Small factories that seal lamps, housings and filters still lay silicone beads by hand from a cartridge gun. They need a benchtop three-axis glue dispensing robot with two work tables, so that one operator loads one table while the other takes glue. It will be sold by a specialist maker through dealers, who install it in a day, teach the first job at the machine, and repair it on site with hand tools.

It stands indoors on an ordinary bench at 10 to 35 °C, where glue drips. Beads must end without a tail. The operator changes cartridges without tools. The glue-wetted parts come off for cleaning and go back without new teaching. After a stop or a power cut the drives are dead and the head stays up.

| Need | Target or limit |
|---|---|
| Volume | 300 a year |
| Travel: across, front to back, vertical | 500, 300, 100 mm |
| Speed: horizontal, vertical | 800, 350 mm/s |
| Rated load | 10 kg on each table; 5 kg on the head, beyond its own parts |
| Repeatability | within 0.1 mm |
| Needle position after cleaning | within 0.2 mm |
| Fixture | 180 x 120 mm; with its work 90 mm high |
| Bench space, ready for teaching | 950 x 700 mm |
| Height at work | 1,000 mm |
| Mass | 60 kg, a lift for two |
| Mains | 110 to 230 V, 350 W |
| Air | 4 to 6 bar, 8 mm tube; glue pressed at up to 6 bar |
| Cartridge | 300 ml, up to 50 mm across, 236 mm long, nozzle thread M15 x 1.5 |
| Dispensing tips | 6% Luer taper |
| Electrical safety | EN 60204-1 |
| Works cost | €2,800 |

---

## What moves, and how hard

The rated loads set the moving masses. A table with its bracket is about 1.5 kg, so 11.5 kg loaded. The head with its slide is about 3.6 kg, so 8.6 kg, or 84 N, hangs on Z. With a 4.4 kg Z housing, X moves 13 kg. These own masses are estimates.

| Choice | Taken | Rejected, and why |
|---|---|---|
| Front-to-back motion | two tables move under a fixed portal | A moving portal carries about 25 kg instead of 11.5, and crosses the table being loaded |
| Drive | toothed belt, 60 mm a turn | A 10 mm lead screw needs 4,800 rpm at 800 mm/s; the belt needs 800 |
| Base | welded frame under a sheet shell | A 15 mm steel plate of 700 x 580 weighs 48 kg alone |
| Cartridge | beside the valve | Above it, the machine reaches 975 mm before the glue hose gets any room to bend |

The tables are 200 x 134 mm and 305 apart. X travels 505 mm, so the needle reaches both outer edges. A table that is fully forward has its rear edge 66 mm in front of the needle, clear for loading. A hand can still reach the needle, so a screen with an interlocked shutter for each table, and a wall between the two, must be worked out. An open shutter must stop its own table and keep the head at the other, where gluing goes on.

## One belt drive, used four times

Cost decides this: all axes share one size of stepper, pulley, idler, tension block and cam. There are no encoders.

A 1.9 N m stepper on a 9.55 mm pitch radius holds 199 N. It runs with about 110 N up to 300 mm/s, falling to a third at 800.

| Axis | Force needed | Available |
|---|---|---|
| Y, 800 mm/s within 150 mm | 11.5 x 2.13 = 25 N | 37 N |
| X, the same | 13 x 2.13 = 28 N | 37 N |
| Z, lifting at 350 mm/s | 84 - 15 = 69 N | about 103 N |

The X and Y margins must also cover friction, so they need a test.

A cam tensions each strand to about 60 N. The slack side then stays tight up to 120 N, above the running force. The price is 120 N on an overhung shaft: 120 x 20.5 / 50 = 49 MPa at the motor's face. The shaft bears that, since even mild steel endures about 160 MPa in reversed bending, but the pull exceeds the usual 75 to 90 N rating of such motors. An outboard bearing would cure it, at the cost of four more supports. This stays open: either the motor's maker confirms the bearings' life at 120 N, or the supports go in.

For repeatability, a toothed plate squeezes the belt by 0.25 mm in each clamp, so the teeth have no play.

## Keeping the head up

The Z motor has a brake that closes without current. Its 2 N m gives 209 N against 84 N, even with the balance spring broken. The spring (0.31 N/mm, 10 N initial tension) lifts 15 N at the top and 46 N at the bottom.

A broken belt would still drop the head, so a steel prop hangs by a thumbscrew on the right upright. It must stand under the head plate whenever a hand goes beneath it, for cleaning or a new tip. The operator raises the head between the tables, presses the stop, stands the prop on the deck and slides its notches along the plate's lower edge, with 2 mm to spare. The wall between the tables must leave room for it. A stop in full descent can load the belt beyond 120 N, so tooth jump must be tested.

## Portal and guides

X runs on two 15 mm rails, 59 mm apart. The head hangs 151 mm in front of their seat and the 43 N Z housing at most 60: (84 x 151 + 43 x 60) / 59 = 259 N a block, small beside this guide size's rating of about 11 kN. Z has one such rail with two blocks. Each table has two 12 mm rails with two blocks each.

The beam has an open front chamber for rails and belt, and a closed rear one for stiffness. Counting only the rear chamber's top and bottom walls, 128 N at mid-span bends it 0.01 mm.

The X motor needs an opening in the rear wall, which leaves the left 90 mm soft in torsion. How far a fully loaded head at the far left moves the needle must be measured. That shift repeats, so teaching absorbs it.

The needle rises to 105 mm above the table, and the Z housing stays 145 mm above it.

## A welded base that ends up true

Two 6 mm side plates carry top and bottom bars. After welding, the top bars are milled to one plane. Shims, faced to suit, bring the frame to the beam's length, so the uprights aren't pulled out of line. Each Y bed swings on a dowel until it is square to X.

The top bars are the softest members. A loaded table fully forward puts 146 N on the front bar. With both tables there and hinged bar ends, a 25 x 5 mm angle would sag 0.5 mm under the Y beds, and loading one table could shift the other beyond 0.1 mm. The bars are therefore 50 x 5 mm angles, nine times as stiff, for 0.5 / 9 = 0.06 mm and 2.4 kg more. The welds reduce this; the result must be measured.

## Ending a bead, and pressing the glue

A needle that shuts downward pushes out a last drop. Here the stem's head shuts upward against a PTFE cone and draws glue back. The 20 mm cylinder closes with 94 N at 4 bar; glue at 6 bar pushes back with at most 45 N. There is no closing spring, so the cartridge must be vented before the air is shut off. If the supply fails first, glue can push the valve open and run out; a spring, or a check valve before the solenoid, must be worked out.

The valve and its clamp lift off two pins after one M5 screw. The pins stand 15 mm apart and 26 mm from the needle's axis. With 0.02 mm of play at each, the needle moves at most 26 x 0.04 / 15 + 0.02 = 0.09 mm.

The holder tube's thinnest wall under pressure, at the O-ring groove, is 1.6 mm: 0.6 x 51 / 3.2 = 9.6 MPa, where 6061-T6 yields at about 240. The cap turns by hand on a radial seal.

## Pieces and processes at 300 a year

| Pieces | Material | Process, and what it asks |
|---|---|---|
| Frame | S235 | laser, saw, weld; seats milled afterwards |
| Shell, plinth, air box, hoods, head prop | DC01 | laser and bend; no mould to pay for |
| Y, X and Z covers, tray | 5052 | laser, some bent |
| Y beds, beam, uprights, Z body | 6063 | extrude, with 0.5 mm left on rail seats for milling; one die serves both uprights |
| Saddle, slide, table and valve brackets, tables, head plate | 6061 | mill, mostly in two set-ups |
| Valve and holder bodies | 6061 | turn, then mill ports |
| Piston, stem | 303 | turn |
| Nuts, tip adapter, cams | brass | turn or mill |
| Seat, stem seals | PTFE | turn |

Guides, motors, belts, drivers, supply, air controls and fittings, drag chain and pendant are bought.

## Leads, hoses and the stop

Y leads drop through the deck. X and Z leads climb the left upright into the beam. Z leads and three air tubes continue through the drag chain. Motors, brake and home sensors have keyed plugs.

One stop contact cuts the current to the brake, the glue solenoid and the two relays feeding all drivers, so the brake closes; the other tells the controller, which switches them off too. A single relay that welds would leave the drives live, so two stand in series, and the controller tests both at each start. Once the drivers have discharged, it reads the voltage behind the first relay with both open, then behind the second with only the first closed. If either is live, it opens both and refuses to start.

With the brake's or the solenoid's lead in the relays' place, the brake could open with the drivers dead and drop the head. Brake, solenoid and relays therefore each have a plug that fits only its own socket. The nine input plugs are alike, so their leads are labelled.

## Building and repairing it

The frame is welded, machined and coated, then takes plinth and shell. The Y units follow, then the beam between the uprights. The Y beds are squared to it with their covers and tables off. Then come the Z unit, chain and air box. The electrics slide in on a tray from the rear and come out the same way for a dealer. Head plate, valve, holder and prop go on last.

## Check against the brief

| Target | Verdict |
|---|---|
| Volume | the processes suit it: no moulds, four extrusion dies; machining and assembly hours for 300 to be worked out |
| Travel | met: 505, 300, 100 mm |
| Speeds | to be tested; thin margin at 800 mm/s |
| Loads | guide forces are small: 259 N on an X block, and 113 N shared by a table's four blocks, rated about 2.8 kN each; the belts' pull on the motor bearings is open; drives at full speed and bar sag to be tested |
| Repeatability | top bars sag 0.06 mm under both loaded tables; to be tested |
| Needle after cleaning | pins allow at most 0.09 mm, to which the threads of outlet cap and tip adapter add play; to be tested with plastic tips |
| Fixture | met: 200 x 134 mm table, 105 mm under the needle |
| Bench space | met: 837 x about 650 mm with the pendant's lead, which leaves 50 mm for an angled mains plug; the screen must stay within this |
| Height at work | met: 889 mm; lifting a cartridge out needs just over 1,000 mm, with the head at its lowest |
| Mass | estimated 53 kg, before the screen; to be weighed |
| Mains | voltage missed at the edges: the supply takes 110 to 250 V, but EN 60204-1 asks for 10% either way, 99 to 253 V, so one of wider range must be chosen; its full 350 W output would draw more at the inlet, so the real load must be added up and tested |
| Air and glue pressure | sized for 6 bar, to be pressure tested; the supply nipple is 8 mm across, too wide for the bore of an 8 mm tube, so a push-in fitting must replace it; glue can run out if the air fails, until a spring or check valve is worked out |
| Cartridge, tips | met: 51 mm bore, 241 mm from neck to cap, M15 x 1.5, 6% cone |
| Cartridge change | met: cap and air tube come off by hand |
| Bead without a tail | to be tested |
| Stop and power cut | brake force suffices, and either relay cuts the drives, but a broken belt still drops a head that isn't propped; stopping to be tested |
| Loading one table while the other takes glue | missed: a hand can reach the needle until screen, shutters and wall are worked out |
| Temperature, drips | covers shed drips; heat at 35 °C and glue flow at 10 °C to be tested |
| EN 60204-1 | separate earth studs; to be tested |
| Installation and site repair | plugs, pins and tray serve it; to be tested |
| Works cost | not costed; shared drives, extrusions and bent sheet serve it, but parts and hours must be priced before release |

The X cover is thin: a 10 N push at its middle bends it onto the carriage. Its long edges must be folded forward to stiffen it.

## Before a hand goes near this head

The model that follows doesn't have the screen, its two shutters or the wall yet. They hold up its release, for the operator's sake.

design.py (build123d, millimetres) builds the pieces and their assembly, and ends with product, the parts list, where each made piece names the folder of its shop programs. Its other words: bodies: what moves as one, the first standing still; joins: how the copies of a body hold; joints: a tree, each at 0 in the pose drawn; stops: copies that meet at the end of a range; loops: pins that close a linkage; couples: gears, screws, belts and cables; springs: their two ends; cables: drawn only; order: each copy with the way it comes from, and how far; show: about six seconds of the product at work; beside: lies by the product; carries: the load of its use; yearly: how many are made in a year; spec: the ratings, loads, sizes and flows of such a product; drives: what moves each axis; tools: tool points with their payload. Part 1 of 5:

FILE: design.py
"""Benchtop glue dispensing robot: a fixed portal with X and Z over two Y tables."""

import math
from collections import defaultdict
from functools import cache

from build123d import *


# ---------------------------------------------------------------- screws
PITCH = {3: 0.5, 4: 0.7, 5: 0.8, 6: 1.0, 8: 1.25}
CLEAR = {3: 3.4, 4: 4.5, 5: 5.5, 6: 6.6, 8: 9}
COUNTERBORE = {3: 6.5, 4: 7.8, 5: 9.5, 6: 11.5}
FINE = 1  # pitch of the fine threads in valve and holder
CLINCH_D, WASHER_T, TOOTHED_T, LUG_T = 4.2, 0.8, 0.5, 0.8  # hole for M3 clinch nuts and standoffs; M4 washer, toothed washer and ring lug
LEAD_IN, COAT = 0.5, 0.15  # chamfer at the mouth of a seat; room for the powder between two sheets

# ---------------------------------------------------------------- base
BASE_W, DECK_Z = 700, 184
BASE_D = 580
NOSE_Z, BAND_Z, PANEL_RUN, PLINTH_Y = 118, 60, 42, 20
FOOT_D, FOOT_H, FOOT_X = 34, 14, 287
FOOT_Y = (42, 550)
SHEET, THIN, THICK = 1.5, 1.5, 2  # sheet of the base, of the small covers, and of the flat ones
SHELL_W = BASE_W - 3  # stands clear of the uprights by its welding tolerance
FLOOR_Z, INNER_X = FOOT_H + SHEET, SHELL_W / 2 - SHEET
FRAME_T, FRAME_Y = 6, (26, 570)
SHIM, SHIM_Y, SHIM_Z = 5, (364, 446), (40, 170)  # between frame and upright
SHIM_WINDOW, SHIM_WINDOW_R = [(low - 1.5, high + 1.5) for low, high in (SHIM_Y, SHIM_Z)], 3  # in the shell's side
FRAME_X = BASE_W / 2 - SHIM
BAR_L = 2 * (FRAME_X - FRAME_T)
ANGLE, ANGLE_T, ANGLE_SKIM, ANGLE_HEEL, FLAT_W, FLAT_T = 50, 5, 1, 12.5, 25, 8  # top and bottom bars; the angle's heel lies behind the beds' bolts
PLINTH_SCREW_X, PLINTH_WINDOW = (-200, 0, 200), ((-275, 275), (90, 428))
REAR_FLANGE, REAR_SCREW_X, REAR_SCREW_Z = 24, (-320, -110, 110, 320), (29, 169)
PANEL_ROW = 0.55  # how far up the slope the buttons stand
PANEL = Plane((0, PANEL_ROW * PANEL_RUN, NOSE_Z + PANEL_ROW * (DECK_Z - NOSE_Z)), x_dir=(1, 0, 0), z_dir=(0, NOSE_Z - DECK_Z, PANEL_RUN))
BUTTON_D, BUTTON_PITCH, STOP_D, STOP_X = 19, 47, 22, 298
BUTTON_X = (-128, *(STOP_X - k * BUTTON_PITCH for k in (3, 2, 1)))  # start left, manual, reset, start right
LAMP_D, LAMP_X, LAMP_PITCH = 6, 112, 28
ROCKER_X, ROCKER_Z, ROCKER_HOLE = 283, 40, (28, 24)
SOCKET_X, SOCKET_Z = -276, 33  # the socket for the pendant
DSUB_PITCH, DSUB_BODY, DSUB_CUTOUT, DSUB_HOLE = 25, (19.3, 10.8), (20.5, 11.6), 3.2  # D-sub 9 to IEC 60807-3
FAN_X, FAN_Z, FAN_PITCH = 0, 99, 71.5  # 80 mm fan
INLET_X, INLET_Z, INLET_HOLE, INLET_PITCH = 290, 90, (28, 32), 40  # IEC 60320 C14 inlet
VENT_X = (-230, 170)

# ---------------------------------------------------------------- electrics, on a tray that comes out at the rear
TRAY_W, TRAY_Y, TRAY_T, TRAY_Z = 630, (72, 446), 3, FLOOR_Z + FLAT_T
TRAY_TOP = TRAY_Z + TRAY_T
TONGUE_X, TONGUE_W, TONGUE_LAP = 100, 80, 8
KEEPER_OUT, KEEPER_IN = [(7, 0), (7, TRAY_T + 0.3), (11, TRAY_T + 0.3), (13, TRAY_T + 1.3), (13, 5.5)], [(4.2, 0), (4.2, 5.5)]
SUPPLY_AT, SUPPLY_HOLES = (215, 330), (50, 150)
DRIVER_X, DRIVER_Y, DRIVER_PITCH = {"z": -270, "x": -170, "y1": -70, "y2": 30}, 290, 112
RELAYS_AT, RELAY_PITCH, FUSE_AT, FUSE_PITCH = ((240, 150), (240, 105)), 60, (190, 192), 42
EARTH_STUDS = {name: (310 - 25 * k, 490) for k, name in enumerate(("inlet", "supply", "rear panel", "frame", "shell"))}
SHELL_BOND, PANEL_BOND, FRAME_BOND_X = (152, 300), (250, 130), 250
STANDOFF_L, BOARD_T, BOARD_EDGE = 10, 1.6, 5
CONTROLLER_AT, CONTROLLER_SIZE = (-170, 135), (140, 100)
CONNECTION_AT, CONNECTION_SIZE, MIDDLE_POSTS = (60, 135), (190, 110), [(-5, -36), (-5, 36)]
SUPPLY_POLES, OUTPUT_POLES = 3.96, 2.5  # pitch of the JST VH and XH plugs
CONTROLLER_PLUGS = {"z": (-42, 42), "x": (-14, 42), "y1": (14, 42), "y2": (42, 42), "pendant": (-40, -42), "link": (60, 0)}
INPUTS = ("z home", "x home", "y1 home", "y2 home", "start left", "manual", "reset", "start right", "stop")
OUTPUTS = ("brake", "solenoid", "relay", "run lamp", "ready lamp")
CONNECTION_PLUGS = {**{name: (-68 + 18 * k, -46) for k, name in enumerate(INPUTS)},
                    **{name: (-75 + 20 * k, 46) for k, name in enumerate((*OUTPUTS, "stop loop", "fan", "supply"))}, "link": (-84, 5)}

# ---------------------------------------------------------------- the belt drive of all four axes
# In an axis's own frame x runs along the travel, y across it, and z up from the rails' seat.
WEB, SEAT_STOCK = 6, 0.5  # the profiles' floors, and what is milled off them and off the rails' shoulders
SHOULDER_W, SHOULDER_H, MINI_SHOULDER_H = 3, 3, 2
MOTOR_W, MOTOR_PITCH, MOTOR_PILOT, MOTOR_FLANGE, SHAFT_D, SHAFT_L = 56.4, 47.14, 38.1, 5, 8, 21  # NEMA 23
MOTOR_L, BRAKE_L, MOTOR_BORE = 76, 40, 38.2
MOTOR_SOCKET, BRAKE_SOCKET = 69, 100  # behind the motor's face
MOTOR_PLUG, SMALL_PLUG, LEAD_PLUG_L, PLUG_HOLE = (14, 6, 5), (7.5, 4, 3), 9, 10  # width, thickness and depth in the socket; length outside it
TEETH, TOOTH_PITCH, PULLEY_D, FLANGE_D = 20, 3, 18.34, 22  # HTD 3M
BELT_L = {"x": 1335, "y": 804, "z": 513}
CENTRES = {axis: (length - TEETH * TOOTH_PITCH) / 2 for axis, length in BELT_L.items()}
BELT_Z, BELT_T, TOOTH_H = (7, 22), 1.2, 1.2
RIM_Z = (5.5, 6.5, 22.5, 23.5)  # flange, belt face and flange of pulley and idler
BELT_IN, BELT_OUT = PULLEY_D / 2, PULLEY_D / 2 + BELT_T
LAND_Y, SET_SCREW_Z = BELT_IN - TOOTH_H, 1.8
TENSIONER, TENSION_SCREW_Y = (24, 48, 4.5), 18
CAM_D, CAM_THROW, CAM_HEX, CAM_H = 15, 2.5, 8, 8.5
BEARING_D, BEARING_W, SPACER_L = 13, 4, 6  # 695ZZ
JAW_T, GRIP_T, GRIP_L, CLAMP_Z = 8, 5, 21, (1.5, 27.5)
BELT_SQUEEZE = 0.25  # in the clamp, so that the belt's teeth fill its grooves
CLAMP_SCREWS = [(x, z) for x in (-6, 6) for z in (4.2, 24.8)]
ANCHOR_X, ANCHOR_SCREWS = (-11, 24), (11, 20)
Y_ANCHOR_L, Y_ANCHOR_PITCH, Y_ANCHOR_SCREW = 24, 12, 27.5
SENSOR_PITCH, FLAG_L, FLAG_DROP, FLAG_FOOT, FLAG_PITCH, FLAG_SCREW = 17, 18, 19, 12, 10, -7.5
MINI_RAIL, MINI_H, MINI_HOLES, MINI_L = (12, 8), 13, (15, 20), 34.7  # MGN12C guide
GUIDE_RAIL, GUIDE_H, GUIDE_HOLES, GUIDE_L = (15, 15), 28, (26, 26), 61.4  # HGH15CA guide
CARRIAGE_T, COVER_H = 8, 38
BUFFER_L, BUFFER_H, Y_BUFFER = {"X": 20, "Y": 10, "Z": 25, "Z lower": 10}, 30.5, (42, 21)
BUFFER_D, X_BUFFER_PITCH = {"X": 12, "Y": 15, "Z": 12, "Z lower": 12}, 16
IDLER_OUT = [(FLANGE_D, RIM_Z[0]), (FLANGE_D, RIM_Z[1]), (PULLEY_D, RIM_Z[1]), (PULLEY_D, RIM_Z[2]), (FLANGE_D, RIM_Z[2]), (FLANGE_D, RIM_Z[3])]
IDLER_BORE, IDLER_WEB = 11, (RIM_Z[1] + BEARING_W, RIM_Z[1] + BEARING_W + SPACER_L)
IDLER_IN = [(BEARING_D, RIM_Z[0]), (BEARING_D, IDLER_WEB[0]), (IDLER_BORE, IDLER_WEB[0]), (IDLER_BORE, IDLER_WEB[1]), (BEARING_D, IDLER_WEB[1]), (BEARING_D, RIM_Z[3])]
SPACER_OUT, SPACER_IN = [(7.5, 0), (7.5, SPACER_L)], [(5.2, 0), (5.2, SPACER_L)]

# ---------------------------------------------------------------- Y units
Y_TRAVEL, Y_PITCH, Y_FRONT = 300, 305, 56
Y_ROOM = 416  # between the end pieces
Y_W, Y_TOP, Y_CORNER, SKIRT_Z = 124, 34, 7, 17
END_T, END_LIP, END_REBATE = 12, 2, 8
END_SCREW, COVER_SCREW = (-4.5, 32), (-3.2, 20)
GREASE_Y, GREASE_Z, GREASE_D = 47, 6.5, 9.5
BED_WALL, BED_RIB = (3, 8.5), (16, 2)
Y_RAIL_L, Y_RAIL_Y, Y_BLOCK_X = 406, 40, 33.5
Y_RAIL_HOLES = [25 * (k - 7.5) for k in range(16)]
Y_MOTOR, Y_HOME, Y_SENSOR_Y = 390, 58, -18.5
Y_IDLER = Y_MOTOR - CENTRES["y"]
BED_BOLT_X, BED_BOLT_Y, BED_BOLT_SINK, BED_KEY_D = (120, 330), 52, 3, 9
BRACKET_L, BRACKET_W, BRACKET_WALL, BRACKET_Z = 102, 147, 10, (10, 41)
BRACKET_TOP, TUNNEL_Z, TUNNEL_W = 30, 24.5, 26
RECESS_X, RECESS_W, RECESS_R = BRACKET_L / 2 - 4, 110, 7  # in each end of the bracket, where the buffers meet it
TABLE_W, TABLE_D, TABLE_T, TABLE_GRID = 200, 134, 10, 40
TABLE_SCREWS = (90, BRACKET_W - BRACKET_WALL)
PIN_D, PIN_L, PIN_CHAMFER = 6, 12, 0.6  # a round and a diamond pin under each table and under the valve's clamp
DIAMOND_D, DIAMOND_LAND, DIAMOND_RELIEF = 5.98, 1, 30  # the diamond's head: across its lands, their width, and the angle of its flanks
DIAMOND_SHANK = 6.02  # p6, pressed into a reamed H7 hole (ISO 286)

# ---------------------------------------------------------------- portal
HEAD_X, NEEDLE_OFFSET = -223, 45
X_LIMITS = [s * (Y_PITCH + TABLE_W) / 2 - NEEDLE_OFFSET for s in (-1, 1)]  # of the carriage: the needle reaches the outer edge of each table
UPRIGHT_W, UPRIGHT_D, UPRIGHT_Y, UPRIGHT_TOP = 30, 90, 360, 588
UPRIGHT_FOOT, UPRIGHT_WALL, UPRIGHT_PAD = 30, 4, 5
FOOT_BOLTS = [(y, z) for y in (373, 437) for z in (50, 160)]
FOOT_DOWELS = [(405, z) for z in (50, 160)]
CAP_PORTS = [(23.5, 13), (23.5, 32)]
BEAM_Z, BEAM_H, BEAM_LIP = 532, 110, 26
BEAM_Y = UPRIGHT_Y + COVER_H
BEAM_BACK, BEAM_WALL = UPRIGHT_D - COVER_H, 4
BEAM_TOP = BEAM_Z + BEAM_H / 2
BEAM_PORTS = [(y, z) for y in (-45, 45) for z in (-6, -42)]
BEAM_DOWEL = (-48, -24)
X_RAIL_L, X_RAIL_X, X_RAIL_Y = 600, -40, 29.5
X_RAIL_HOLES = [60 * (k - 4.5) for k in range(10)]
X_MOTOR, X_CLAMP, X_FLAG, BUFFER_POST_L = -318, 50, 15, 40
X_IDLER, X_SENSOR = X_MOTOR + CENTRES["x"], X_LIMITS[0] + X_FLAG
X_COVER, X_COVER_SCREWS = (756, 92), (746, 47)
SADDLE_X, SADDLE_NOTCH, HORN_L, HORN_Y, HORN_T, HORN_H = (-31, 80), 42, 84, 52.5, 10, 54
X_HOOD, X_HOOD_X, X_HOOD_SCREWS = (100, 72, 36), X_MOTOR + 12, (118, 44)
DUCT_Y, DUCT_Z, DUCT_OFFSET, DUCT_SLOT, DUCT_R, DUCT_D = 423.5, 105, 33, (26, 15), 5.5, 30  # cable ways
MOTOR_OPENING = ((-BASE_W / 2 - 32, X_MOTOR + 58), (-33, 33))

# ---------------------------------------------------------------- Z unit; along it, 0 is the beam's middle
Z_RANGE = (-11, 89)  # at its lowest the needle is 5 over a bare table
Z_SEAT_Y = BEAM_Y - HORN_H - WEB
Z_W, Z_ENDS, Z_WALL, Z_CAP_T = 108, (-132, 192), (3, 27), 12
Z_FLOOR_W, Z_PORTS = 91, [(y, 2) for y in (-49.5, 49.5)]
Z_RAIL_L, Z_RAIL_X, Z_RAIL_Y, Z_BLOCK_X = 240, 38, 13, 32
Z_RAIL_HOLES = [60 * k - Z_RAIL_X for k in range(-1, 3)]  # the screws' tips miss the saddle's horns
Z_BELT_Y, Z_MOTOR, Z_CLAMP, Z_FLAG = -18, 128, -30, 6
Z_IDLER, Z_SENSOR = Z_MOTOR - CENTRES["z"], Z_RANGE[1] + Z_FLAG
Z_BOLT_Y = (-37, 37)
SPRING_Y, SPRING_H, SPRING_POSTS, SPRING_D, SPRING_WIRE, POST_D = 40, 14, (-70, 180), 16, 1.6, 6
SPRING_L, SPRING_FREE, SPRING_COILS = SPRING_POSTS[1] - SPRING_POSTS[0] - POST_D, 140, 70
SPRING_TENSION = 10  # N, wound into its close coils
SLIDE_X, RIB_Y, RIB_T, RIB_H = (-110, 77), 49, 10, 43
RIB_SCREW_X = (-62, -21, 21, 62)
Z_COVER_W, Z_COVER_PITCH = 84, 42
Z_HOOD_X, Z_HOOD_BACK = (90, Z_ENDS[1] + Z_CAP_T), -64.5
Z_HOOD_SCREW_X, Z_HOOD_HOLE = (110, 165), (186, 34)

# ---------------------------------------------------------------- drag chain
LINK_PITCH, LINK_H, LINK_W, LINK_CHEEK, LINK_BAR = 20, 22, 38, 4, 3.5
LOOP = (0, 10, 34, 56, 76, 94, 112, 129, 145, 160, 172, 180)  # directions of the links round the loop, which sags under its weight
CHAIN_START, CHAIN_Z = -282, BEAM_TOP + LINK_H / 2 + 0.2
CHAIN_SLOT = ((CHAIN_START - 36, CHAIN_START - 4), (BEAM_Y - DUCT_Y - DUCT_SLOT[0] / 2, BEAM_Y - DUCT_Y + DUCT_SLOT[0] / 2))
LINKS, LYING_LINKS, FLAT_LINKS = 40, 14, 18  # in all; never lifted; flat on the beam as drawn
CHAIN_RISE = LINK_PITCH * sum(math.sin(math.radians(a)) for a in LOOP)
CHAIN_END = CHAIN_START + LINK_PITCH * (2 * FLAT_LINKS - LINKS + sum(1 + math.cos(math.radians(a)) for a in LOOP[1:]))
SHELF_Z = CHAIN_Z + CHAIN_RISE - LINK_H / 2 - 0.2
FIXED_END_SCREW, MOVING_END_SCREW, CHAIN_SCREW_PITCH = -43, 22, 16
SHELF_W, SHELF_X, SHELF_DROP = 36, CHAIN_END - MOVING_END_SCREW, 13

# ---------------------------------------------------------------- head
PLATE_W, PLATE_Z, PLATE_T = 116, (378, 610), 8
PLATE_Y = Z_SEAT_Y - RIB_H - PLATE_T
PLATE_M3 = {382: (10.5, 21), 400: (0, 7), 416: (0, 7), 433: (0, 7), 449: (0, 7), 465: (0,), 481: (0,)}  # spare holes, by height, to both sides
PLATE_M4 = {389: (34,), 406: (10.5, 21), 465: (37.5,), 481: (34,)}
PLATE_BORES = (8.5, 424.5)
PROP_W, PROP_D, PROP_NOTCH, PROP_LIP = 40, 29.5, (18.7, 27.3), 6  # the prop's notches take the head plate's lower edge
PROP_H = PLATE_Z[0] + Z_RANGE[1] - 2 - DECK_Z  # from the deck to 2 under the raised head plate
PROP_AT, PROP_SCREW = (360, DECK_Z + 8), 240  # where it hangs on the right upright, and the height of its hole
HOLDER_X, HOLDER_Y, HOLDER_Z = HEAD_X - 35, 238, 505  # its axis, and the top of its seat
HOLDER_D, HOLDER_BORE, CAP_D = 57, 51, 64
STRAP_W, STRAP_T, STRAP_SCREW_Z, RING_T, RING_SCREW_PITCH = 54, 12, (25, 75), 12, 36
COLLAR_W, COLLAR_FRONT, COLLAR_Z, SEAT_W, SEAT_FRONT, SPIGOT_D = 84, 36, 163, 48, 22, 26
HOLDER_BACK = PLATE_Y - STRAP_T - HOLDER_Y
# Turned outlines are (diameter, height), from below
NECK_TOP, TUBE_TOP, CAP_CEILING, CAP_TOP = 33, 254, 274, 280  # a cartridge stands 18 out of the tube, for the fingers
TUBE_THREAD, BOTTOM_THREAD, NOZZLE_THREAD, OUTLET_THREAD = (56, 1.5, 242.5, TUBE_TOP), (53, FINE, 6.5, 14), (15, 1.5, 16, NECK_TOP), (10, FINE, -12, -3)
CAP_THREAD, CAP_SEAL_Z = (56, 1.5, 243, TUBE_TOP - 3), (239.7, TUBE_THREAD[2])
TUBE_OUT = [(HOLDER_D, 4), (HOLDER_D, CAP_SEAL_Z[0]), (54.2, CAP_SEAL_Z[0]), (54.2, CAP_SEAL_Z[1]), (56, CAP_SEAL_Z[1]), (56, TUBE_TOP - 0.6), (54.8, TUBE_TOP)]
TUBE_IN = [(53, 4), (53, 14.5), (52, 14.5), (52, 16.5), (51.5, 17), (51.5, 24), (HOLDER_BORE, 24.5), (HOLDER_BORE, TUBE_TOP - 2), (HOLDER_BORE + 1.6, TUBE_TOP)]
BOTTOM_OUT = [(24.9, -RING_T), (SPIGOT_D - 0.1, 0.5 - RING_T), (SPIGOT_D - 0.1, 0), (HOLDER_D - 2, 0), (HOLDER_D, 1), (HOLDER_D, 4), (51.4, 4), (51.4, 6.5), (53, 6.5), (53, 13.2), (51.4, 14),
              (51.4, 17.5), (48.2, 17.5), (48.2, 20.2), (51.4, 20.2), (51.4, 21.5), (50.4, 22), (30, 22), (30, NECK_TOP)]
BOTTOM_IN = [(10, -RING_T), (10, -3), (9, -3), (9, 12.2), (13.5, 13), (13.5, NOZZLE_THREAD[2]), (15, NOZZLE_THREAD[2]),  # M15 x 1.5 takes a standard 300 ml cartridge
             (15, NECK_TOP - 1.55), (20, NECK_TOP - 1.55), (20, NECK_TOP)]
CAP_OUT = [(CAP_D - 1, 238), (CAP_D, 238.5), (CAP_D, CAP_TOP - 1), (CAP_D - 2, CAP_TOP)]
CAP_IN = [(58.6, 238), (57.4, 239.3), (57.4, CAP_THREAD[2]), (56, CAP_THREAD[2]), (56, CAP_THREAD[3]), (56.6, CAP_THREAD[3]), (56.6, TUBE_TOP), (52, TUBE_TOP), (52, CAP_CEILING), (5, CAP_CEILING), (5, CAP_TOP)]
CAP_PORT_Z = 266
CAP_SPOT_D, CAP_SPOT_Y = 10, CAP_D / 2 - 0.5  # a flat seat for the air elbow's sealing washer
CARTRIDGE_D, CARTRIDGE_L, SPARE_AT = 47, 236, (-276.5, 85)

# The valve's heights count from the underside of its clamp
VALVE_X, VALVE_Y, VALVE_Z, VALVE_STROKE = HEAD_X + NEEDLE_OFFSET, 247, 426, 2
VALVE_D, CLAMP_W, CLAMP_T, CLAMP_FRONT, CLAMP_BACK = 26, 34, 11, 19, PLATE_Y - VALVE_Y
CLAMP_BORE, SHANK_FLAT, SHANK_FLAT_Z = 23, 10.9, (1, 9)
LEDGE_W, LEDGE_H, LEDGE_SCREW_Z, LEDGE_PITCH = 26, 20, -15, 14  # the bracket under the clamp
CLAMP_PINS, CLAMP_SCREW_Y = [(x, 25) for x in (-7.5, 7.5)], 33
CLAMP_PIN_HOLES = (PIN_D + 0.02, PIN_D)  # reamed to slip over the round pin (ISO 2338, m6) and over the diamond's head
HOOK_HOLE, LOCK_HOOK_Z, OUTLET_HOOK_Z = (3.2, 3), -3.8, -14  # for a pin spanner
SQUARE, POST_PITCH, FLANGE_Z, CYLINDER_Z = 38, 28, (78, 87), (110, 146)
INLET_PORT, INLET_PORT_Z, INLET_DEPTH = (9.73, 0.907), 47, 8.4  # G1/8, which takes the whole thread of an R1/8 fitting, with sealant
BODY_THREAD, GLAND_THREAD, PLUG_THREAD, ADAPTER_THREAD = (22, FINE, -28, -1), (12, FINE, 79, 87), (25, FINE, 140, 146), (10, FINE, -70, -60)
BODY_OUT = [(20.6, -28), (22, -27.3), (22, -1), (20.6, -1), (20.6, 1.5), (CLAMP_BORE - 1, 1.5), (CLAMP_BORE - 0.04, 2), (CLAMP_BORE - 0.04, CLAMP_T), (VALVE_D, CLAMP_T),
            (VALVE_D, FLANGE_Z[0]), (50, FLANGE_Z[0]), (50, FLANGE_Z[1])]
BODY_IN = [(9, -28), (9, 54), (4.3, 54.9), (4.3, 58), (10, 58), (10, 77), (11, 77), (11, 79), (12, 79), (12, FLANGE_Z[1])]
SEAL_Z, SEAL_L = 58, 6
SEAL_OUT, SEAL_IN = [(9.4, 0), (9.95, 0.3), (9.95, SEAL_L)], [(4.1, 0), (4.1, SEAL_L - 2), (6.4, SEAL_L - 2), (6.4, SEAL_L)]
HEX, HEX_D = 13, 15.2  # across the flats of gland nut and tip nut, and clear of their corners
GLAND_OUT = [(9.8, 76), (9.8, 80), (10.6, 80), (12, 80.7), (12, 86), (10.6, 86), (10.6, 88), (HEX_D, 88), (HEX_D, 92)]
GLAND_IN = [(4.3, 76), (4.3, 92)]
LOCK_OUT, LOCK_IN = [(32, -7.5), (33, -7), (33, -0.5), (32, 0)], [(22, -7.5), (22, 0)]  # draws the body's shoulder down on the clamp
OUTLET_OUT = [(21, -70), (33, -56), (33, -8.5), (32, -8)]
SEAL_LEAD_IN = [(9, -58.5), (8, -57)]  # a cone of 18 degrees eases the tip adapter's O-ring into its bore (ISO 3601-2)
OUTLET_IN = [(10, -70), (10, -60), (9, -60), *SEAL_LEAD_IN, (8, -52), (14.5, -50.8), (14.5, -32), (21, -32), (21, -29), (22, -29), (22, -8)]
VALVE_SEAT_OUT, VALVE_SEAT_IN = [(19.8, -32), (20.8, -31.5), (20.8, -28)], [(10.5, -32), (6.5, -30), (6.5, -28)]  # its cone bears 2.6 MPa at 6 bar
TIP_THREAD = (10, FINE, -94, -84)
ADAPTER_OUT = [(4, -102), (4.48, -94),  # 6% Luer cone
               (8.6, -94), (10, -93.3), (10, -84), (8.6, -84), (8.6, -81), (11.9, -81), (11.9, -70), (8.6, -70), (8.6, -68), (10, -68), (10, -61.7), (8.6, -61),
               (7.94, -61), (7.94, -55.8), (6.3, -55.8), (6.3, -54.3), (7.94, -54.3), (7.94, -53), (7, -52.5)]
ADAPTER_IN = [(2.5, -102), (2.5, -88), (4, -87.7), (4, -52.5)]
TIP_NUT_OUT, TIP_NUT_IN = [(11.8, -104), (12.6, -103.6), (12.6, -97), (HEX_D, -97), (HEX_D, -82)], [(6.8, -104), (6.8, -97.5), (9, -97.5), (9, -95.5), (10, -95.5), (10, -82)]
NOZZLE_COLLAR_Z, NOZZLE_COLLAR_W = (-81, -72), 20
STEM_D, STEM_Z, STEM_THREAD_L = 4, (-37.5, 107), 12
STEM_OUT = [(3, STEM_Z[0]), (STEM_D, STEM_Z[0] + 0.5), (STEM_D, STEM_Z[1] - 0.5), (3, STEM_Z[1])]
HEAD_HEX, HEAD_HEX_Z, ROD_FLATS, ROD_FLATS_Z = 7, (-42, -37), 8, (100, 106)
HEAD_OUT = [(8.4, HEAD_HEX_Z[0]), (8.4, HEAD_HEX_Z[1]), (11, HEAD_HEX_Z[1]), (11, -32.25), (5.5, -29.5)]
HEAD_IN = [(0, HEAD_HEX_Z[0]), (0, STEM_Z[0]), (STEM_D + 0.1, STEM_Z[0]), (STEM_D + 0.1, -29.5)]
BORE_D, ROD_D, BORE_FLOOR, PLUG_FLOOR, PORT_Z = 20, 10, 117, 138, (118.5, 131)
PISTON_OUT = [(9, 100), (ROD_D - 0.08, 100.5), (ROD_D - 0.08, 113.5), (7.5, 113.5), (7.5, 115.5), (ROD_D - 0.08, 115.5), (ROD_D - 0.08, BORE_FLOOR + VALVE_STROKE), (14, BORE_FLOOR + VALVE_STROKE), (14, 122),
              (BORE_D - 0.1, 122), (BORE_D - 0.1, 123.7), (16.7, 123.7), (16.7, 126.3), (BORE_D - 0.1, 126.3), (BORE_D - 0.1, 127.6), (19.1, 128)]
PISTON_IN = [(STEM_D, 100), (STEM_D, 108.5), (3.3, 108.5), (3.3, 110.5), (0, 111.1), (0, 128)]
PLUG_OUT = [(19, 132.6), (BORE_D - 0.1, 133.1), (BORE_D - 0.1, 134.2), (17.5, 134.2), (17.5, 136.2), (BORE_D - 0.1, 136.2), (BORE_D - 0.1, PLUG_FLOOR),
            (23.6, PLUG_FLOOR), (23.6, 140.4), (25, 141.1), (25, 145.8), (24.6, CYLINDER_Z[1])]
POST_OUT, POST_IN = [(8, FLANGE_Z[1]), (8, CYLINDER_Z[0])], [(3.4, FLANGE_Z[1]), (3.4, CYLINDER_Z[0])]
TIP_Z, ELBOW_DROP = (-167, -96), 32

# ---------------------------------------------------------------- air box
BOX_W, BOX_Y, BOX_Z = 75, (323, 450), (354, 580)
BOX_X = -BASE_W / 2 - UPRIGHT_W
DIAL_X, GAUGE_Z, THROTTLE_Z, REGULATOR_Z = -37.5, 524, 467, 410
FITTING_Y, FITTING_X, KNOB_X, AIR_PLUG_X = 390, -55, -28, -22
BOX_SCREWS = [(y, z) for y in (382, 430) for z in (375, 545)]
SOLENOID_Y, SOLENOID_Z, SOLENOID_PITCH = 430, 440, 30
LID_SCREWS = [(y, z) for y in (340, 433) for z in (BOX_Z[0] + 9, BOX_Z[1] - 9)]

# ================================================================ modelling helpers
ADD, CUT, KEEP = Mode.ADD, Mode.SUBTRACT, Mode.INTERSECT
PX, NX, PY, NY, PZ, NZ = (1, 0, 0), (-1, 0, 0), (0, 1, 0), (0, -1, 0), (0, 0, 1), (0, 0, -1)
ORIGIN, SIDES, FOOTED = (0, 0, 0), (-1, 1), (Align.CENTER, Align.CENTER, Align.MIN)


def span(width, middle=0):
    return middle - width / 2, middle + width / 2


def four(pitches, z, x=0, y=0):
    return [(u, v, z) for u in span(pitches[0], x) for v in span(pitches[1], y)]


def rectangle(u, v, radius=0):
    return [(u[0], v[0], radius), (u[1], v[0], radius), (u[1], v[1], radius), (u[0], v[1], radius)]


def mirrored(half):
    return [*half, *((-u, *rest) for u, *rest in reversed(half))]


def outline(plane, corners):
    """A sketch through corners (u, v) or (u, v, radius)."""
    with BuildSketch(plane) as sketch:
        Polygon(*[c[:2] for c in corners], align=None)
        for u, v, radius in (c for c in corners if len(c) > 2 and c[2]):
            fillet(sketch.vertices().sort_by_distance((u, v, 0))[0], radius)
    return sketch.sketch


def prism(axis, corners, ends, mode=ADD):
    """Extrudes an outline along X (corners are y, z), Y (x, z) or Z (x, y)."""
    plane, way = {"X": (Plane.YZ.offset(ends[0]), PX), "Y": (Plane.XZ.offset(-ends[0]), PY), "Z": (Plane.XY.offset(ends[0]), PZ)}[axis]
    extrude(outline(plane, corners), ends[1] - ends[0], dir=way, mode=mode)


def bent(line, t, radius=None):
    """The section of a bent sheet whose metal lies to the left of the line."""
    radius, points = radius or t, [Vector(*p) for p in line]
    ways = [(b - a).normalized() for a, b in zip(points, points[1:])]
    near, far = [], []
    for p, before, after in zip(points, [ways[0], *ways], [*ways, ways[-1]]):
        turn = before.cross(after).Z
        q = p + Vector(PZ).cross(before + after) * t / (1 + before.dot(after))
        radii = (0, 0) if abs(turn) < 1e-6 else (radius + t, radius) if turn > 0 else (radius, radius + t)
        near.append((p.X, p.Y, radii[0]))
        far.append((q.X, q.Y, radii[1]))
    return near + far[::-1]


def turned(outside, inside=None, mode=ADD):
    """Revolves outlines of (diameter, height) about Z."""
    inside = inside or [(0, outside[0][1]), (0, outside[-1][1])]
    revolve(outline(Plane.XZ, [(d / 2, z) for d, z in outside + inside[::-1]]), Axis.Z, mode=mode)


def block(x, y, z, mode=ADD):
    with Locations((sum(x) / 2, sum(y) / 2, sum(z) / 2)):
        Box(abs(x[1] - x[0]), abs(y[1] - y[0]), abs(z[1] - z[0]), mode=mode)


def boss(spots, way, d, length, mode=ADD):
    with Locations(*[Plane(spot, z_dir=way) for spot in spots]):
        Cylinder(d / 2, length, align=FOOTED, mode=mode)


def hexagon(flats, ends, mode=ADD):
    corner = flats / math.sqrt(3)
    prism("Z", [(corner * math.cos(k * math.pi / 3), corner * math.sin(k * math.pi / 3)) for k in range(6)], ends, mode)


def drill(spots, way, d, depth):
    boss(spots, way, d, depth, CUT)


def tap(spots, way, size, depth):
    """A blind thread, its core drilled three pitches deeper."""
    drill(spots, way, size, depth)
    drill(spots, way, size - PITCH[size], depth + 3 * PITCH[size])


def ream(spots, way, d, depth):
    """A blind dowel hole, drilled a little deeper."""
    drill(spots, way, d, depth)
    drill(spots, way, d - 0.2, depth + 0.6)


def counterbore(spots, way, size, depth, sink):
    drill(spots, way, CLEAR[size], depth)
    drill(spots, way, COUNTERBORE[size], sink)


def lead_in(spots, way, d, size=LEAD_IN):
    with Locations(*[Plane(spot, z_dir=way) for spot in spots]):
        Cone(d / 2 + size, d / 2, size, align=FOOTED, mode=CUT)


def seat(spots, way, d, depth):
    drill(spots, way, d, depth)
    lead_in(spots, way, d)


def countersink(spots, way, size, depth):
    """For ISO 10642 heads."""
    drill(spots, way, CLEAR[size], depth)
    lead_in(spots, way, size, 0.62 * size)


def cam_x(motor, idler):
    return idler + math.copysign((TENSIONER[0] + CAM_D) / 2, motor - idler)


def drive_holes(motor, idler, sensor, y=0):
    """Seats for the motor, the tension block, its cam and the home sensor in an axis's web."""
    seat([(motor, y, -WEB)], PZ, MOTOR_BORE, WEB)
    drill(four((MOTOR_PITCH, MOTOR_PITCH), 0, motor, y), NZ, 4, WEB)
    drill([(idler, y + s * TENSION_SCREW_Y, 0) for s in SIDES] + [(cam_x(motor, idler), y, 0)], NZ, 4, WEB)
    drill([(x, sensor[1], 0) for x in span(SENSOR_PITCH, sensor[0])], NZ, 3, WEB)
    drill([(*sensor, 0)], NZ, PLUG_HOLE, WEB)


# ================================================================ base
@cache
def make_frame_side():
    """Carries the bars and takes the upright's bolts and dowels."""
    top = DECK_Z - SHEET - 0.5
    with BuildPart() as part:
        prism("X", [(FRAME_Y[0], FLOOR_Z, 3), (FRAME_Y[1], FLOOR_Z, 3), (FRAME_Y[1], top, 3), (PANEL_RUN + 12, top, 3), (FRAME_Y[0], NOSE_Z + 20, 3)], (0, FRAME_T))
        for window in ((58, 176), (196, 358), (452, 552)):  # the first strip backs the front top bar's leg
            prism("X", rectangle(window, (FLOOR_Z + 18, top - 32), 12), (0, FRAME_T), CUT)
        drill([(0, y, z) for y, z in FOOT_BOLTS], PX, 6, FRAME_T)
        drill([(0, y, z) for y, z in FOOT_DOWELS], PX, 5, FRAME_T)
        drill([(0, DUCT_Y, DUCT_Z)], PX, DUCT_D, FRAME_T)
    return part.part


@cache
def make_upright_shim():
    """Carries the upright through a window in the shell; faced to suit, it makes the welded frame as wide as the beam is long."""
    with BuildPart() as part:
        prism("X", rectangle(SHIM_Y, SHIM_Z, 3), span(SHIM))
        drill([(-SHIM / 2, y, z) for y, z in FOOT_BOLTS], PX, CLEAR[6], SHIM)
        drill([(-SHIM / 2, y, z) for y, z in FOOT_DOWELS], PX, CLEAR[5], SHIM)
        drill([(-SHIM / 2, DUCT_Y, DUCT_Z)], PX, DUCT_D, SHIM)
    return part.part


@cache
def make_top_bar():
    """Angle under the deck; its top and its holes for the Y beds are machined in the welded frame."""
    heel, toe = -ANGLE_HEEL, ANGLE - ANGLE_HEEL
    with BuildPart() as part:
        block(span(BAR_L), (heel, toe), (0, ANGLE_T - ANGLE_SKIM))
        block(span(BAR_L), (heel, heel + ANGLE_T), (0, ANGLE - ANGLE_SKIM))
        drill([(x + s * BED_BOLT_Y, 0, 0) for x in span(Y_PITCH) for s in SIDES], PZ, 4, ANGLE_T)
        drill([(x, 0, 0) for x in span(Y_PITCH)], PZ, 5, ANGLE_T)
    return part.part


@cache
def make_bottom_bar():
    """Flat bar, tapped for the feet, the plinth, the tray and an earth lug."""
    with BuildPart() as part:
        block(span(BAR_L), span(FLAT_W), (0, FLAT_T))
        drill([(s * FOOT_X, 0, 0) for s in SIDES], PZ, 8, FLAT_T)
        drill([(x, 0, 0) for x in (*PLINTH_SCREW_X, -TONGUE_X, TONGUE_X, FRAME_BOND_X)], PZ, 4, FLAT_T)
    return part.part


@cache
def make_shell():
    """Deck, sloping panel and front band in one sheet."""
    line = [(BASE_D, DECK_Z - REAR_FLANGE), (BASE_D, DECK_Z), (PANEL_RUN, DECK_Z), (0, NOSE_Z), (0, BAND_Z), (PLINTH_Y + SHEET, BAND_Z)]
    with BuildPart() as part:
        prism("X", bent(line, SHEET), span(2 * INNER_X))
        for spots, d in (([(x, 0) for x in BUTTON_X], BUTTON_D), ([(STOP_X, 0)], STOP_D), ([(LAMP_X, v) for v in span(LAMP_PITCH)], LAMP_D)):
            drill([PANEL.from_local_coords(spot) for spot in spots], -PANEL.z_dir, d + 0.3, SHEET)
        for x in span(Y_PITCH):  # openings under the Y beds
            prism("Z", rectangle(span(MOTOR_W + 6, x), span(MOTOR_W + 6, Y_FRONT + Y_MOTOR), 3), (DECK_Z - SHEET, DECK_Z), CUT)
            drill([(x + s * BED_BOLT_Y, Y_FRONT + t, DECK_Z) for s in (-1, 0, 1) for t in BED_BOLT_X], NZ, BED_KEY_D, SHEET)
            drill([(x - Y_SENSOR_Y, Y_FRONT + Y_HOME, DECK_Z)], NZ, DUCT_D, SHEET)
        drill([(x, BASE_D, REAR_SCREW_Z[1]) for x in REAR_SCREW_X], NY, CLINCH_D, SHEET)
        drill([(*SHELL_BOND, DECK_Z)], NZ, 4, SHEET)  # earth stud
    return part.part


@cache
def make_shell_side():
    r = 2 * SHEET
    with BuildPart() as part:
        prism("X", [(PLINTH_Y, FOOT_H, r), (BASE_D, FOOT_H, r), (BASE_D, DECK_Z, r), (PANEL_RUN, DECK_Z, r), (0, NOSE_Z, r), (0, BAND_Z, r), (PLINTH_Y, BAND_Z)], (0, SHEET))
        prism("X", rectangle(*SHIM_WINDOW, SHIM_WINDOW_R), (0, SHEET), CUT)  # behind the upright
    return part.part


def board_holes(size, z=0, at=(0, 0)):
    middle = [(at[0] + x, at[1] + y, z) for x, y in MIDDLE_POSTS if size == CONNECTION_SIZE]
    return four([v - 2 * BOARD_EDGE for v in size], z, *at) + middle


@cache
def make_plinth():
    """The recessed front and the floor, through whose window air reaches the tray."""
    line = [(PLINTH_Y, BAND_Z - 0.5), (PLINTH_Y, FOOT_H), (BASE_D, FOOT_H), (BASE_D, FOOT_H + REAR_FLANGE)]
    front = (PLINTH_Y, PLINTH_Y + SHEET)
    with BuildPart() as part:
        prism("X", bent(line, SHEET), span(2 * INNER_X - 1))
        block(span(ROCKER_HOLE[0] + 0.2, ROCKER_X), front, span(ROCKER_HOLE[1] + 0.2, ROCKER_Z), CUT)
        prism("Y", rectangle(span(DSUB_CUTOUT[0], SOCKET_X), span(DSUB_CUTOUT[1], SOCKET_Z), 1), front, CUT)
        prism("Y", rectangle(span(DSUB_PITCH + DSUB_HOLE, SOCKET_X), span(DSUB_HOLE, SOCKET_Z), 1.5), front, CUT)
        drill([(x, BASE_D, REAR_SCREW_Z[0]) for x in REAR_SCREW_X], NY, CLINCH_D, SHEET)
        drill([(s * FOOT_X, y, FOOT_H) for s in SIDES for y in FOOT_Y], PZ, CLEAR[8], SHEET)
        drill([(x, y, FOOT_H) for x in PLINTH_SCREW_X for y in FOOT_Y], PZ, 5.2, SHEET)
        drill([(*spot, FOOT_H) for spot in EARTH_STUDS.values()], PZ, 4, SHEET)
        prism("Z", rectangle(*PLINTH_WINDOW, 20), (FOOT_H, FLOOR_Z), CUT)
    return part.part


DRIVER_SCREWS = [(x, y) for x in DRIVER_X.values() for y in span(DRIVER_PITCH, DRIVER_Y)]
FLANGE_SCREWS = [(x, y) for (middle, y), pitch in (*((spot, RELAY_PITCH) for spot in RELAYS_AT), (FUSE_AT, FUSE_PITCH)) for x in span(pitch, middle)]


@cache
def make_tray():
    """Lies on the bottom bars: two forks slide under keepers at the front, and two screws hold it at the rear."""
    front, rear = FOOT_Y
    with BuildPart() as part:
        prism("Z", rectangle(span(TRAY_W), TRAY_Y, 8), (0, TRAY_T))
        for x in span(2 * TONGUE_X):
            prism("Z", rectangle(span(TONGUE_W, x), (front - TONGUE_LAP, rear + TONGUE_LAP), 5), (0, TRAY_T))
            prism("Z", [(x + u, *rest) for u, *rest in mirrored([(9, front - TONGUE_LAP), (4, front - 3), (4, front + 4.5, 3)])], (0, TRAY_T), CUT)
            drill([(x, rear, 0)], PZ, 4.8, TRAY_T)
        drill(four(SUPPLY_HOLES, 0, *SUPPLY_AT), PZ, CLEAR[4], TRAY_T)
        drill([(*spot, 0) for spot in DRIVER_SCREWS + FLANGE_SCREWS], PZ, 3, TRAY_T)
        drill(board_holes(CONTROLLER_SIZE, 0, CONTROLLER_AT) + board_holes(CONNECTION_SIZE, 0, CONNECTION_AT), PZ, CLINCH_D, TRAY_T)
    return part.part


@cache
def make_tray_keeper():
    return turned_piece(KEEPER_OUT, KEEPER_IN)


@cache
def make_rear_panel():
    """With the mains inlet, the fan's grille and two fields of vents."""
    with BuildPart() as part:
        with BuildSketch(Plane.XZ):
            with Locations((0, (FOOT_H + DECK_Z) / 2)):
                RectangleRounded(BASE_W - 8, DECK_Z - FOOT_H - 10, 3)
            with Locations(*[(x, z) for x in REAR_SCREW_X for z in REAR_SCREW_Z]):
                Circle(1.9, mode=CUT)
            with Locations((FAN_X, FAN_Z)), GridLocations(FAN_PITCH, FAN_PITCH, 2, 2):
                Circle(CLEAR[4] / 2, mode=CUT)
            with Locations(*[(x, FAN_Z) for x in (FAN_X, *VENT_X)]), GridLocations(7, 0, 9, 1):
                SlotOverall(62, 4, rotation=90, mode=CUT)
            with Locations((INLET_X, INLET_Z)):
                Rectangle(INLET_HOLE[0] + 0.4, INLET_HOLE[1] + 0.4, mode=CUT)
                with GridLocations(INLET_PITCH, 0, 2, 1):
                    Circle(CLINCH_D / 2, mode=CUT)
            with Locations(PANEL_BOND):
                Circle(2, mode=CUT)
        extrude(amount=-THIN)
    return part.part


def bare_board(size):
    with BuildPart() as part:
        prism("Z", rectangle(span(size[0]), span(size[1])), (0, BOARD_T))
        drill(board_holes(size), PZ, 3.2, BOARD_T)
    return part.part


@cache
def make_controller_board():
    return bare_board(CONTROLLER_SIZE)


@cache
def make_connection_board():
    return bare_board(CONNECTION_SIZE)


# ================================================================ pieces that all four drives share
@cache
def make_tension_block():
    """Slides along its slots to tension the belt; the boss bears on the inner ring only."""
    length, width, height = TENSIONER
    with BuildPart() as part:
        with BuildSketch():
            RectangleRounded(length, width, 3)
            with GridLocations(0, 2 * TENSION_SCREW_Y, 1, 2):
                SlotCenterToCenter(6, CLEAR[4], mode=CUT)
        extrude(amount=height)
        boss([ORIGIN], PZ, 7.5, RIM_Z[1])
        drill([ORIGIN], PZ, 5, RIM_Z[1])
    return part.part


def turned_piece(outside, inside=None):
    with BuildPart() as part:
        turned(outside, inside)
    return part.part


@cache
def make_tension_cam():
    """Turned by its hexagon, it pushes the tension block out; 0.5 N m gives about 60 N a strand."""
    with BuildPart() as part:
        boss([(0, -CAM_THROW, 0)], PZ, CAM_D, TENSIONER[2])
        hexagon(CAM_HEX, (TENSIONER[2], CAM_H))
        drill([ORIGIN], PZ, 4.2, CAM_H)
    return part.part


@cache
def make_toothed_plate():
    """Its grooves take six teeth of the endless HTD 3M belt, which it squeezes before it seats on the anchor's lands."""
    crest = BELT_IN + BELT_SQUEEZE
    with BuildPart() as part:
        block(span(GRIP_L), (BELT_IN - GRIP_T, crest), CLAMP_Z)
        with Locations((0, crest, sum(CLAMP_Z) / 2)), GridLocations(TOOTH_PITCH, 0, GRIP_L // TOOTH_PITCH - 1, 1):
            Box(2, 2 * TOOTH_H, CLAMP_Z[1] - CLAMP_Z[0], mode=CUT)
        for ends in ((CLAMP_Z[0], BELT_Z[0]), (BELT_Z[1], CLAMP_Z[1])):
            block(span(GRIP_L), (LAND_Y, crest), ends, CUT)
        drill([(x, BELT_IN, z) for x, z in CLAMP_SCREWS], NY, 3, GRIP_T)
    return part.part


def belt_channel():
    """The belt lies between two lands, on which the toothed plate is screwed down."""
    block(span(2 * ANCHOR_X[1]), (LAND_Y, BELT_OUT), (BELT_Z[0] - 0.2, BELT_Z[1] + 0.2), CUT)
    drill([(x, LAND_Y, z) for x, z in CLAMP_SCREWS], PY, CLEAR[3], BELT_OUT + JAW_T - LAND_Y)


@cache
def make_belt_anchor():
    """Is screwed under the X saddle or the Z slide on the bench."""
    (nose, tail), low = ANCHOR_X, CLAMP_Z[0]
    with BuildPart() as part:
        prism("Y", [(nose, low), (-nose, low), (tail, low + 10), (tail, GUIDE_H), (nose, GUIDE_H)], (LAND_Y, BELT_OUT + JAW_T))
        belt_channel()
        tap([(x, BELT_OUT + JAW_T / 2, GUIDE_H) for x in ANCHOR_SCREWS], NZ, 4, 8)
    return part.part


@cache
def make_table_anchor():
    """Its jaw stands in the table bracket's window, its foot under the bracket."""
    back, toe = BELT_OUT + JAW_T, Y_ANCHOR_SCREW + 5
    with BuildPart() as part:
        block(span(Y_ANCHOR_L), (LAND_Y, back), CLAMP_Z)
        block(span(Y_ANCHOR_L), (back, toe), (MINI_H - 5, MINI_H))
        belt_channel()
        drill([(x, Y_ANCHOR_SCREW, MINI_H) for x in span(Y_ANCHOR_PITCH)], NZ, 4, 5)
    return part.part


@cache
def make_home_flag():
    with BuildPart() as part:
        prism("X", bent([(0.5, -FLAG_DROP), (0.5, 0), (0.5 - FLAG_FOOT, 0)], 1), span(FLAG_L))
        drill([(x, FLAG_SCREW, 0) for x in span(FLAG_PITCH)], NZ, CLEAR[3], 1)
    return part.part


# ================================================================ Y units
BED_L = Y_ROOM + 2 * (END_T - END_LIP)
BED_NOTCHES = ((-END_T, 0.2), (Y_ROOM - 0.2, Y_ROOM + END_T))
BED_EDGE, BED_H = Y_W / 2 - 1, WEB + BED_RIB[1]
RAIL_EDGE = Y_RAIL_Y - MINI_RAIL[0] / 2


def bed_section(stock=0):
    rib, wall, shoulder = BED_EDGE - BED_RIB[0], BED_EDGE - BED_WALL[0], RAIL_EDGE - SHOULDER_W
    return mirrored([(rib, -WEB), (rib, -BED_H), (BED_EDGE, -BED_H), (BED_EDGE, BED_WALL[1]), (wall, BED_WALL[1]), (wall, stock),
                     (RAIL_EDGE + stock, stock), (RAIL_EDGE + stock, MINI_SHOULDER_H), (shoulder, MINI_SHOULDER_H), (shoulder, stock)])


@cache
def make_y_bed():
    """An extruded tray with a milled seat and shoulder for each rail. An eccentric key swings it about its dowel, square to X."""
    bolts = [(x, s * BED_BOLT_Y, 0) for x in BED_BOLT_X for s in SIDES]
    with BuildPart() as part:
        prism("X", bed_section(), span(BED_L, Y_ROOM / 2))
        for ends in BED_NOTCHES:
            block(ends, span(Y_W), (0, Y_TOP), CUT)
        drive_holes(Y_MOTOR, Y_IDLER, (Y_HOME, Y_SENSOR_Y))
        drill([(Y_ROOM / 2 + x, s * Y_RAIL_Y, 0) for x in Y_RAIL_HOLES for s in SIDES], NZ, 3, WEB)
        drill(bolts, NZ, 5.5, BED_H)
        drill(bolts, NZ, 10.5, BED_BOLT_SINK)
        for x, d in zip(BED_BOLT_X, (5, BED_KEY_D)):
            drill([(x, 0, 0)], NZ, d, WEB)
        countersink(four((Y_ROOM - 2 * END_SCREW[0], 2 * END_SCREW[1]), -WEB, Y_ROOM / 2), PZ, 4, WEB)
    return part.part

@cache
def make_y_end():
    """Stands on the bed, hides its sawn end and carries the cover in a rebate."""
    with BuildPart() as part:
        prism("X", mirrored([(Y_W / 2, 0.3 - WEB, 3), (Y_W / 2, Y_TOP, Y_CORNER)]), (-END_T, -END_REBATE))
        chamfer(part.faces().sort_by(Axis.X)[0].edges(), 1)
        prism("X", mirrored([(Y_W / 2 - THICK - 0.5, 0), (Y_W / 2 - THICK - 0.5, Y_TOP - THICK, Y_CORNER - 1)]), (-END_REBATE, 0))
        block((END_LIP - END_T - 0.2, 0), span(Y_W), (-WEB, 0), CUT)
        drill([(0, s * GREASE_Y, GREASE_Z) for s in SIDES], NX, GREASE_D, END_T)
        tap([(0, s * Y_BUFFER[0], Y_BUFFER[1]) for s in SIDES], NX, 4, 6.5)
        tap([(END_SCREW[0], s * END_SCREW[1], 0) for s in SIDES], PZ, 4, 8)
        tap([(COVER_SCREW[0], s * COVER_SCREW[1], Y_TOP - THICK) for s in SIDES], NZ, 3, 7)
    return part.part


@cache
def make_y_cover():
    line = [(Y_W / 2, SKIRT_Z), (Y_W / 2, Y_TOP), (-Y_W / 2, Y_TOP), (-Y_W / 2, SKIRT_Z)]
    with BuildPart() as part:
        prism("X", bent(line, THICK, Y_CORNER - THICK), span(Y_ROOM + 2 * END_REBATE - 0.6))
        countersink(four((Y_ROOM - 2 * COVER_SCREW[0], 2 * COVER_SCREW[1]), Y_TOP), NZ, 3, THICK)
    return part.part


@cache
def make_table_bracket():
    """Rides on four blocks, bridges the pulleys, and reaches under the cover's skirts up to the table."""
    half, wall, length = BRACKET_W / 2, BRACKET_W / 2 - BRACKET_WALL, span(BRACKET_L)
    low, high = BRACKET_Z
    with BuildPart() as part:
        prism("X", mirrored([(TUNNEL_W / 2, TUNNEL_Z), (TUNNEL_W / 2, MINI_H), (54.5, MINI_H), (54.5, low), (half, low), (half, high), (wall, high), (wall, SKIRT_Z - 1),
                             (wall - 7, SKIRT_Z - 1), (wall - 7, BRACKET_TOP)]), length)
        for s in SIDES:
            prism("Z", rectangle(sorted((s * RECESS_X, s * BRACKET_L)), span(RECESS_W), RECESS_R), BRACKET_Z, CUT)
        prism("Z", rectangle(span(Y_ANCHOR_L + 6), (2, 22.5), 3.5), (MINI_H, BRACKET_TOP), CUT)
        prism("Z", rectangle(span(FLAG_L + 6), (Y_SENSOR_Y - FLAG_FOOT - 2, 0), 3.5), (MINI_H, TUNNEL_Z), CUT)
        drill([(x, Y_SENSOR_Y + FLAG_SCREW, TUNNEL_Z) for x in span(FLAG_PITCH)], PZ, 3, BRACKET_TOP - TUNNEL_Z)
        counterbore([p for x, y, _ in four((2 * Y_BLOCK_X, 2 * Y_RAIL_Y), 0) for p in four(MINI_HOLES, BRACKET_TOP, x, y)], NZ, 3, BRACKET_TOP - MINI_H, 10)
        counterbore([(x, Y_ANCHOR_SCREW, BRACKET_TOP) for x in span(Y_ANCHOR_PITCH)], NZ, 4, BRACKET_TOP - MINI_H, 10)
        tap(four(TABLE_SCREWS, high), NZ, 5, 10)
        ream([(0, y, high) for y in span(TABLE_SCREWS[1])], NZ, PIN_D, PIN_L / 2)
    return part.part


@cache
def make_table():
    """With an M4 grid and four dowel holes for fixtures."""
    grid = [(i * TABLE_GRID, j * TABLE_GRID, 0) for i in (-1.5, -0.5, 0.5, 1.5) for j in range(-2, 3) if abs(i) < 1 or j % 2 == 0]
    with BuildPart() as part:
        prism("Z", rectangle(span(TABLE_D), span(TABLE_W), 2), (0, TABLE_T))
        counterbore(four(TABLE_SCREWS, TABLE_T), NZ, 5, TABLE_T, 6)
        drill(grid, PZ, 4, TABLE_T)
        drill(four((3 * TABLE_GRID, 90), 0), PZ, 6, TABLE_T)
        ream([(0, y, 0) for y in span(TABLE_SCREWS[1])], PZ, PIN_D, PIN_L / 2 + 0.5)
    return part.part


# ================================================================ portal
def upright_section(side):
    """Two chambers, a thick wall toward the base, and two solid ribs for the cap's screws."""
    with BuildSketch() as sketch:
        with Locations((side * UPRIGHT_W / 2, UPRIGHT_D / 2)):
            RectangleRounded(UPRIGHT_W, UPRIGHT_D, 1)
        for front, back in ((UPRIGHT_WALL, 27), (30, UPRIGHT_D - UPRIGHT_WALL)):
            with Locations((side * (UPRIGHT_W + UPRIGHT_PAD - UPRIGHT_WALL) / 2, (front + back) / 2)):
                RectangleRounded(UPRIGHT_W - UPRIGHT_PAD - UPRIGHT_WALL, back - front, 0.5, mode=CUT)
        with Locations(*[(side * (x + 1.25), y) for x, y in CAP_PORTS]):
            RectangleRounded(9.5, 7, 2)
        with Locations(*[(0, y) for y in span(UPRIGHT_D - 24, UPRIGHT_D / 2)]):
            Rectangle(1.6, 2, mode=CUT)
    return sketch.sketch


def upright(side):
    """Bolt heads pass the outer wall and bear on the inner one."""
    outer, inward = side * UPRIGHT_W, (-side, 0, 0)
    bolts = FOOT_BOLTS + [(BEAM_Y - h, BEAM_Z + u) for u, h in BEAM_PORTS]
    with BuildPart() as part:
        extrude(Plane.XY.offset(UPRIGHT_FOOT) * upright_section(side), UPRIGHT_TOP - UPRIGHT_FOOT)
        drill([(side * (X_COVER_SCREWS[0] - BASE_W) / 2, 0, z) for z in span(X_COVER_SCREWS[1], BEAM_Z)], PY, 3, UPRIGHT_WALL)
        tap([(side * x, y, UPRIGHT_TOP) for x, y in CAP_PORTS], NZ, 3, 8)
        counterbore([(outer, y - UPRIGHT_Y, z) for y, z in bolts], inward, 6, UPRIGHT_W, UPRIGHT_W - UPRIGHT_PAD)
        dowels = [(outer, y - UPRIGHT_Y, z) for y, z in FOOT_DOWELS]
        drill(dowels, inward, 5, UPRIGHT_W)
        drill(dowels, inward, 6.6, UPRIGHT_WALL)
        drill([(0, COVER_H - BUFFER_H, z) for z in span(X_BUFFER_PITCH, BEAM_Z)], (side, 0, 0), 4, UPRIGHT_PAD)
        drill([(0, COVER_H - BEAM_DOWEL[1], BEAM_Z + BEAM_DOWEL[0])], (side, 0, 0), 5, UPRIGHT_PAD)
        if side < 0:
            for z, depth in ((BEAM_Z + DUCT_OFFSET, UPRIGHT_W), (BEAM_Z - DUCT_OFFSET, UPRIGHT_PAD), (DUCT_Z, UPRIGHT_PAD)):
                prism("X", rectangle(span(DUCT_SLOT[0], DUCT_Y - UPRIGHT_Y), span(DUCT_SLOT[1], z), DUCT_R), (-depth, 0), CUT)
            drill([(X_HOOD_X + (BASE_W - X_HOOD_SCREWS[0]) / 2, UPRIGHT_D, z) for z in span(X_HOOD_SCREWS[1], BEAM_Z)], NY, 3, UPRIGHT_WALL)
            drill([(outer, y - UPRIGHT_Y, z) for y, z in BOX_SCREWS], PX, 4, UPRIGHT_WALL)
            drill([(outer, SOLENOID_Y - UPRIGHT_Y, z) for z in span(SOLENOID_PITCH, SOLENOID_Z)], PX, 3, UPRIGHT_WALL)
        else:
            drill([(PROP_AT[0] - BASE_W / 2, 0, PROP_AT[1] + PROP_SCREW)], PY, 3, UPRIGHT_WALL)  # for the prop's thumbscrew
    return part.part


@cache
def make_left_upright():
    return upright(-1)


@cache
def make_right_upright():
    return upright(1)


@cache
def make_upright_cap():
    with BuildPart() as part:
        prism("Z", rectangle((0, UPRIGHT_W), (0, UPRIGHT_D), 1), span(THICK))
        drill([(x, y, -THICK / 2) for x, y in CAP_PORTS], PZ, CLEAR[3], THICK)
    return part.part
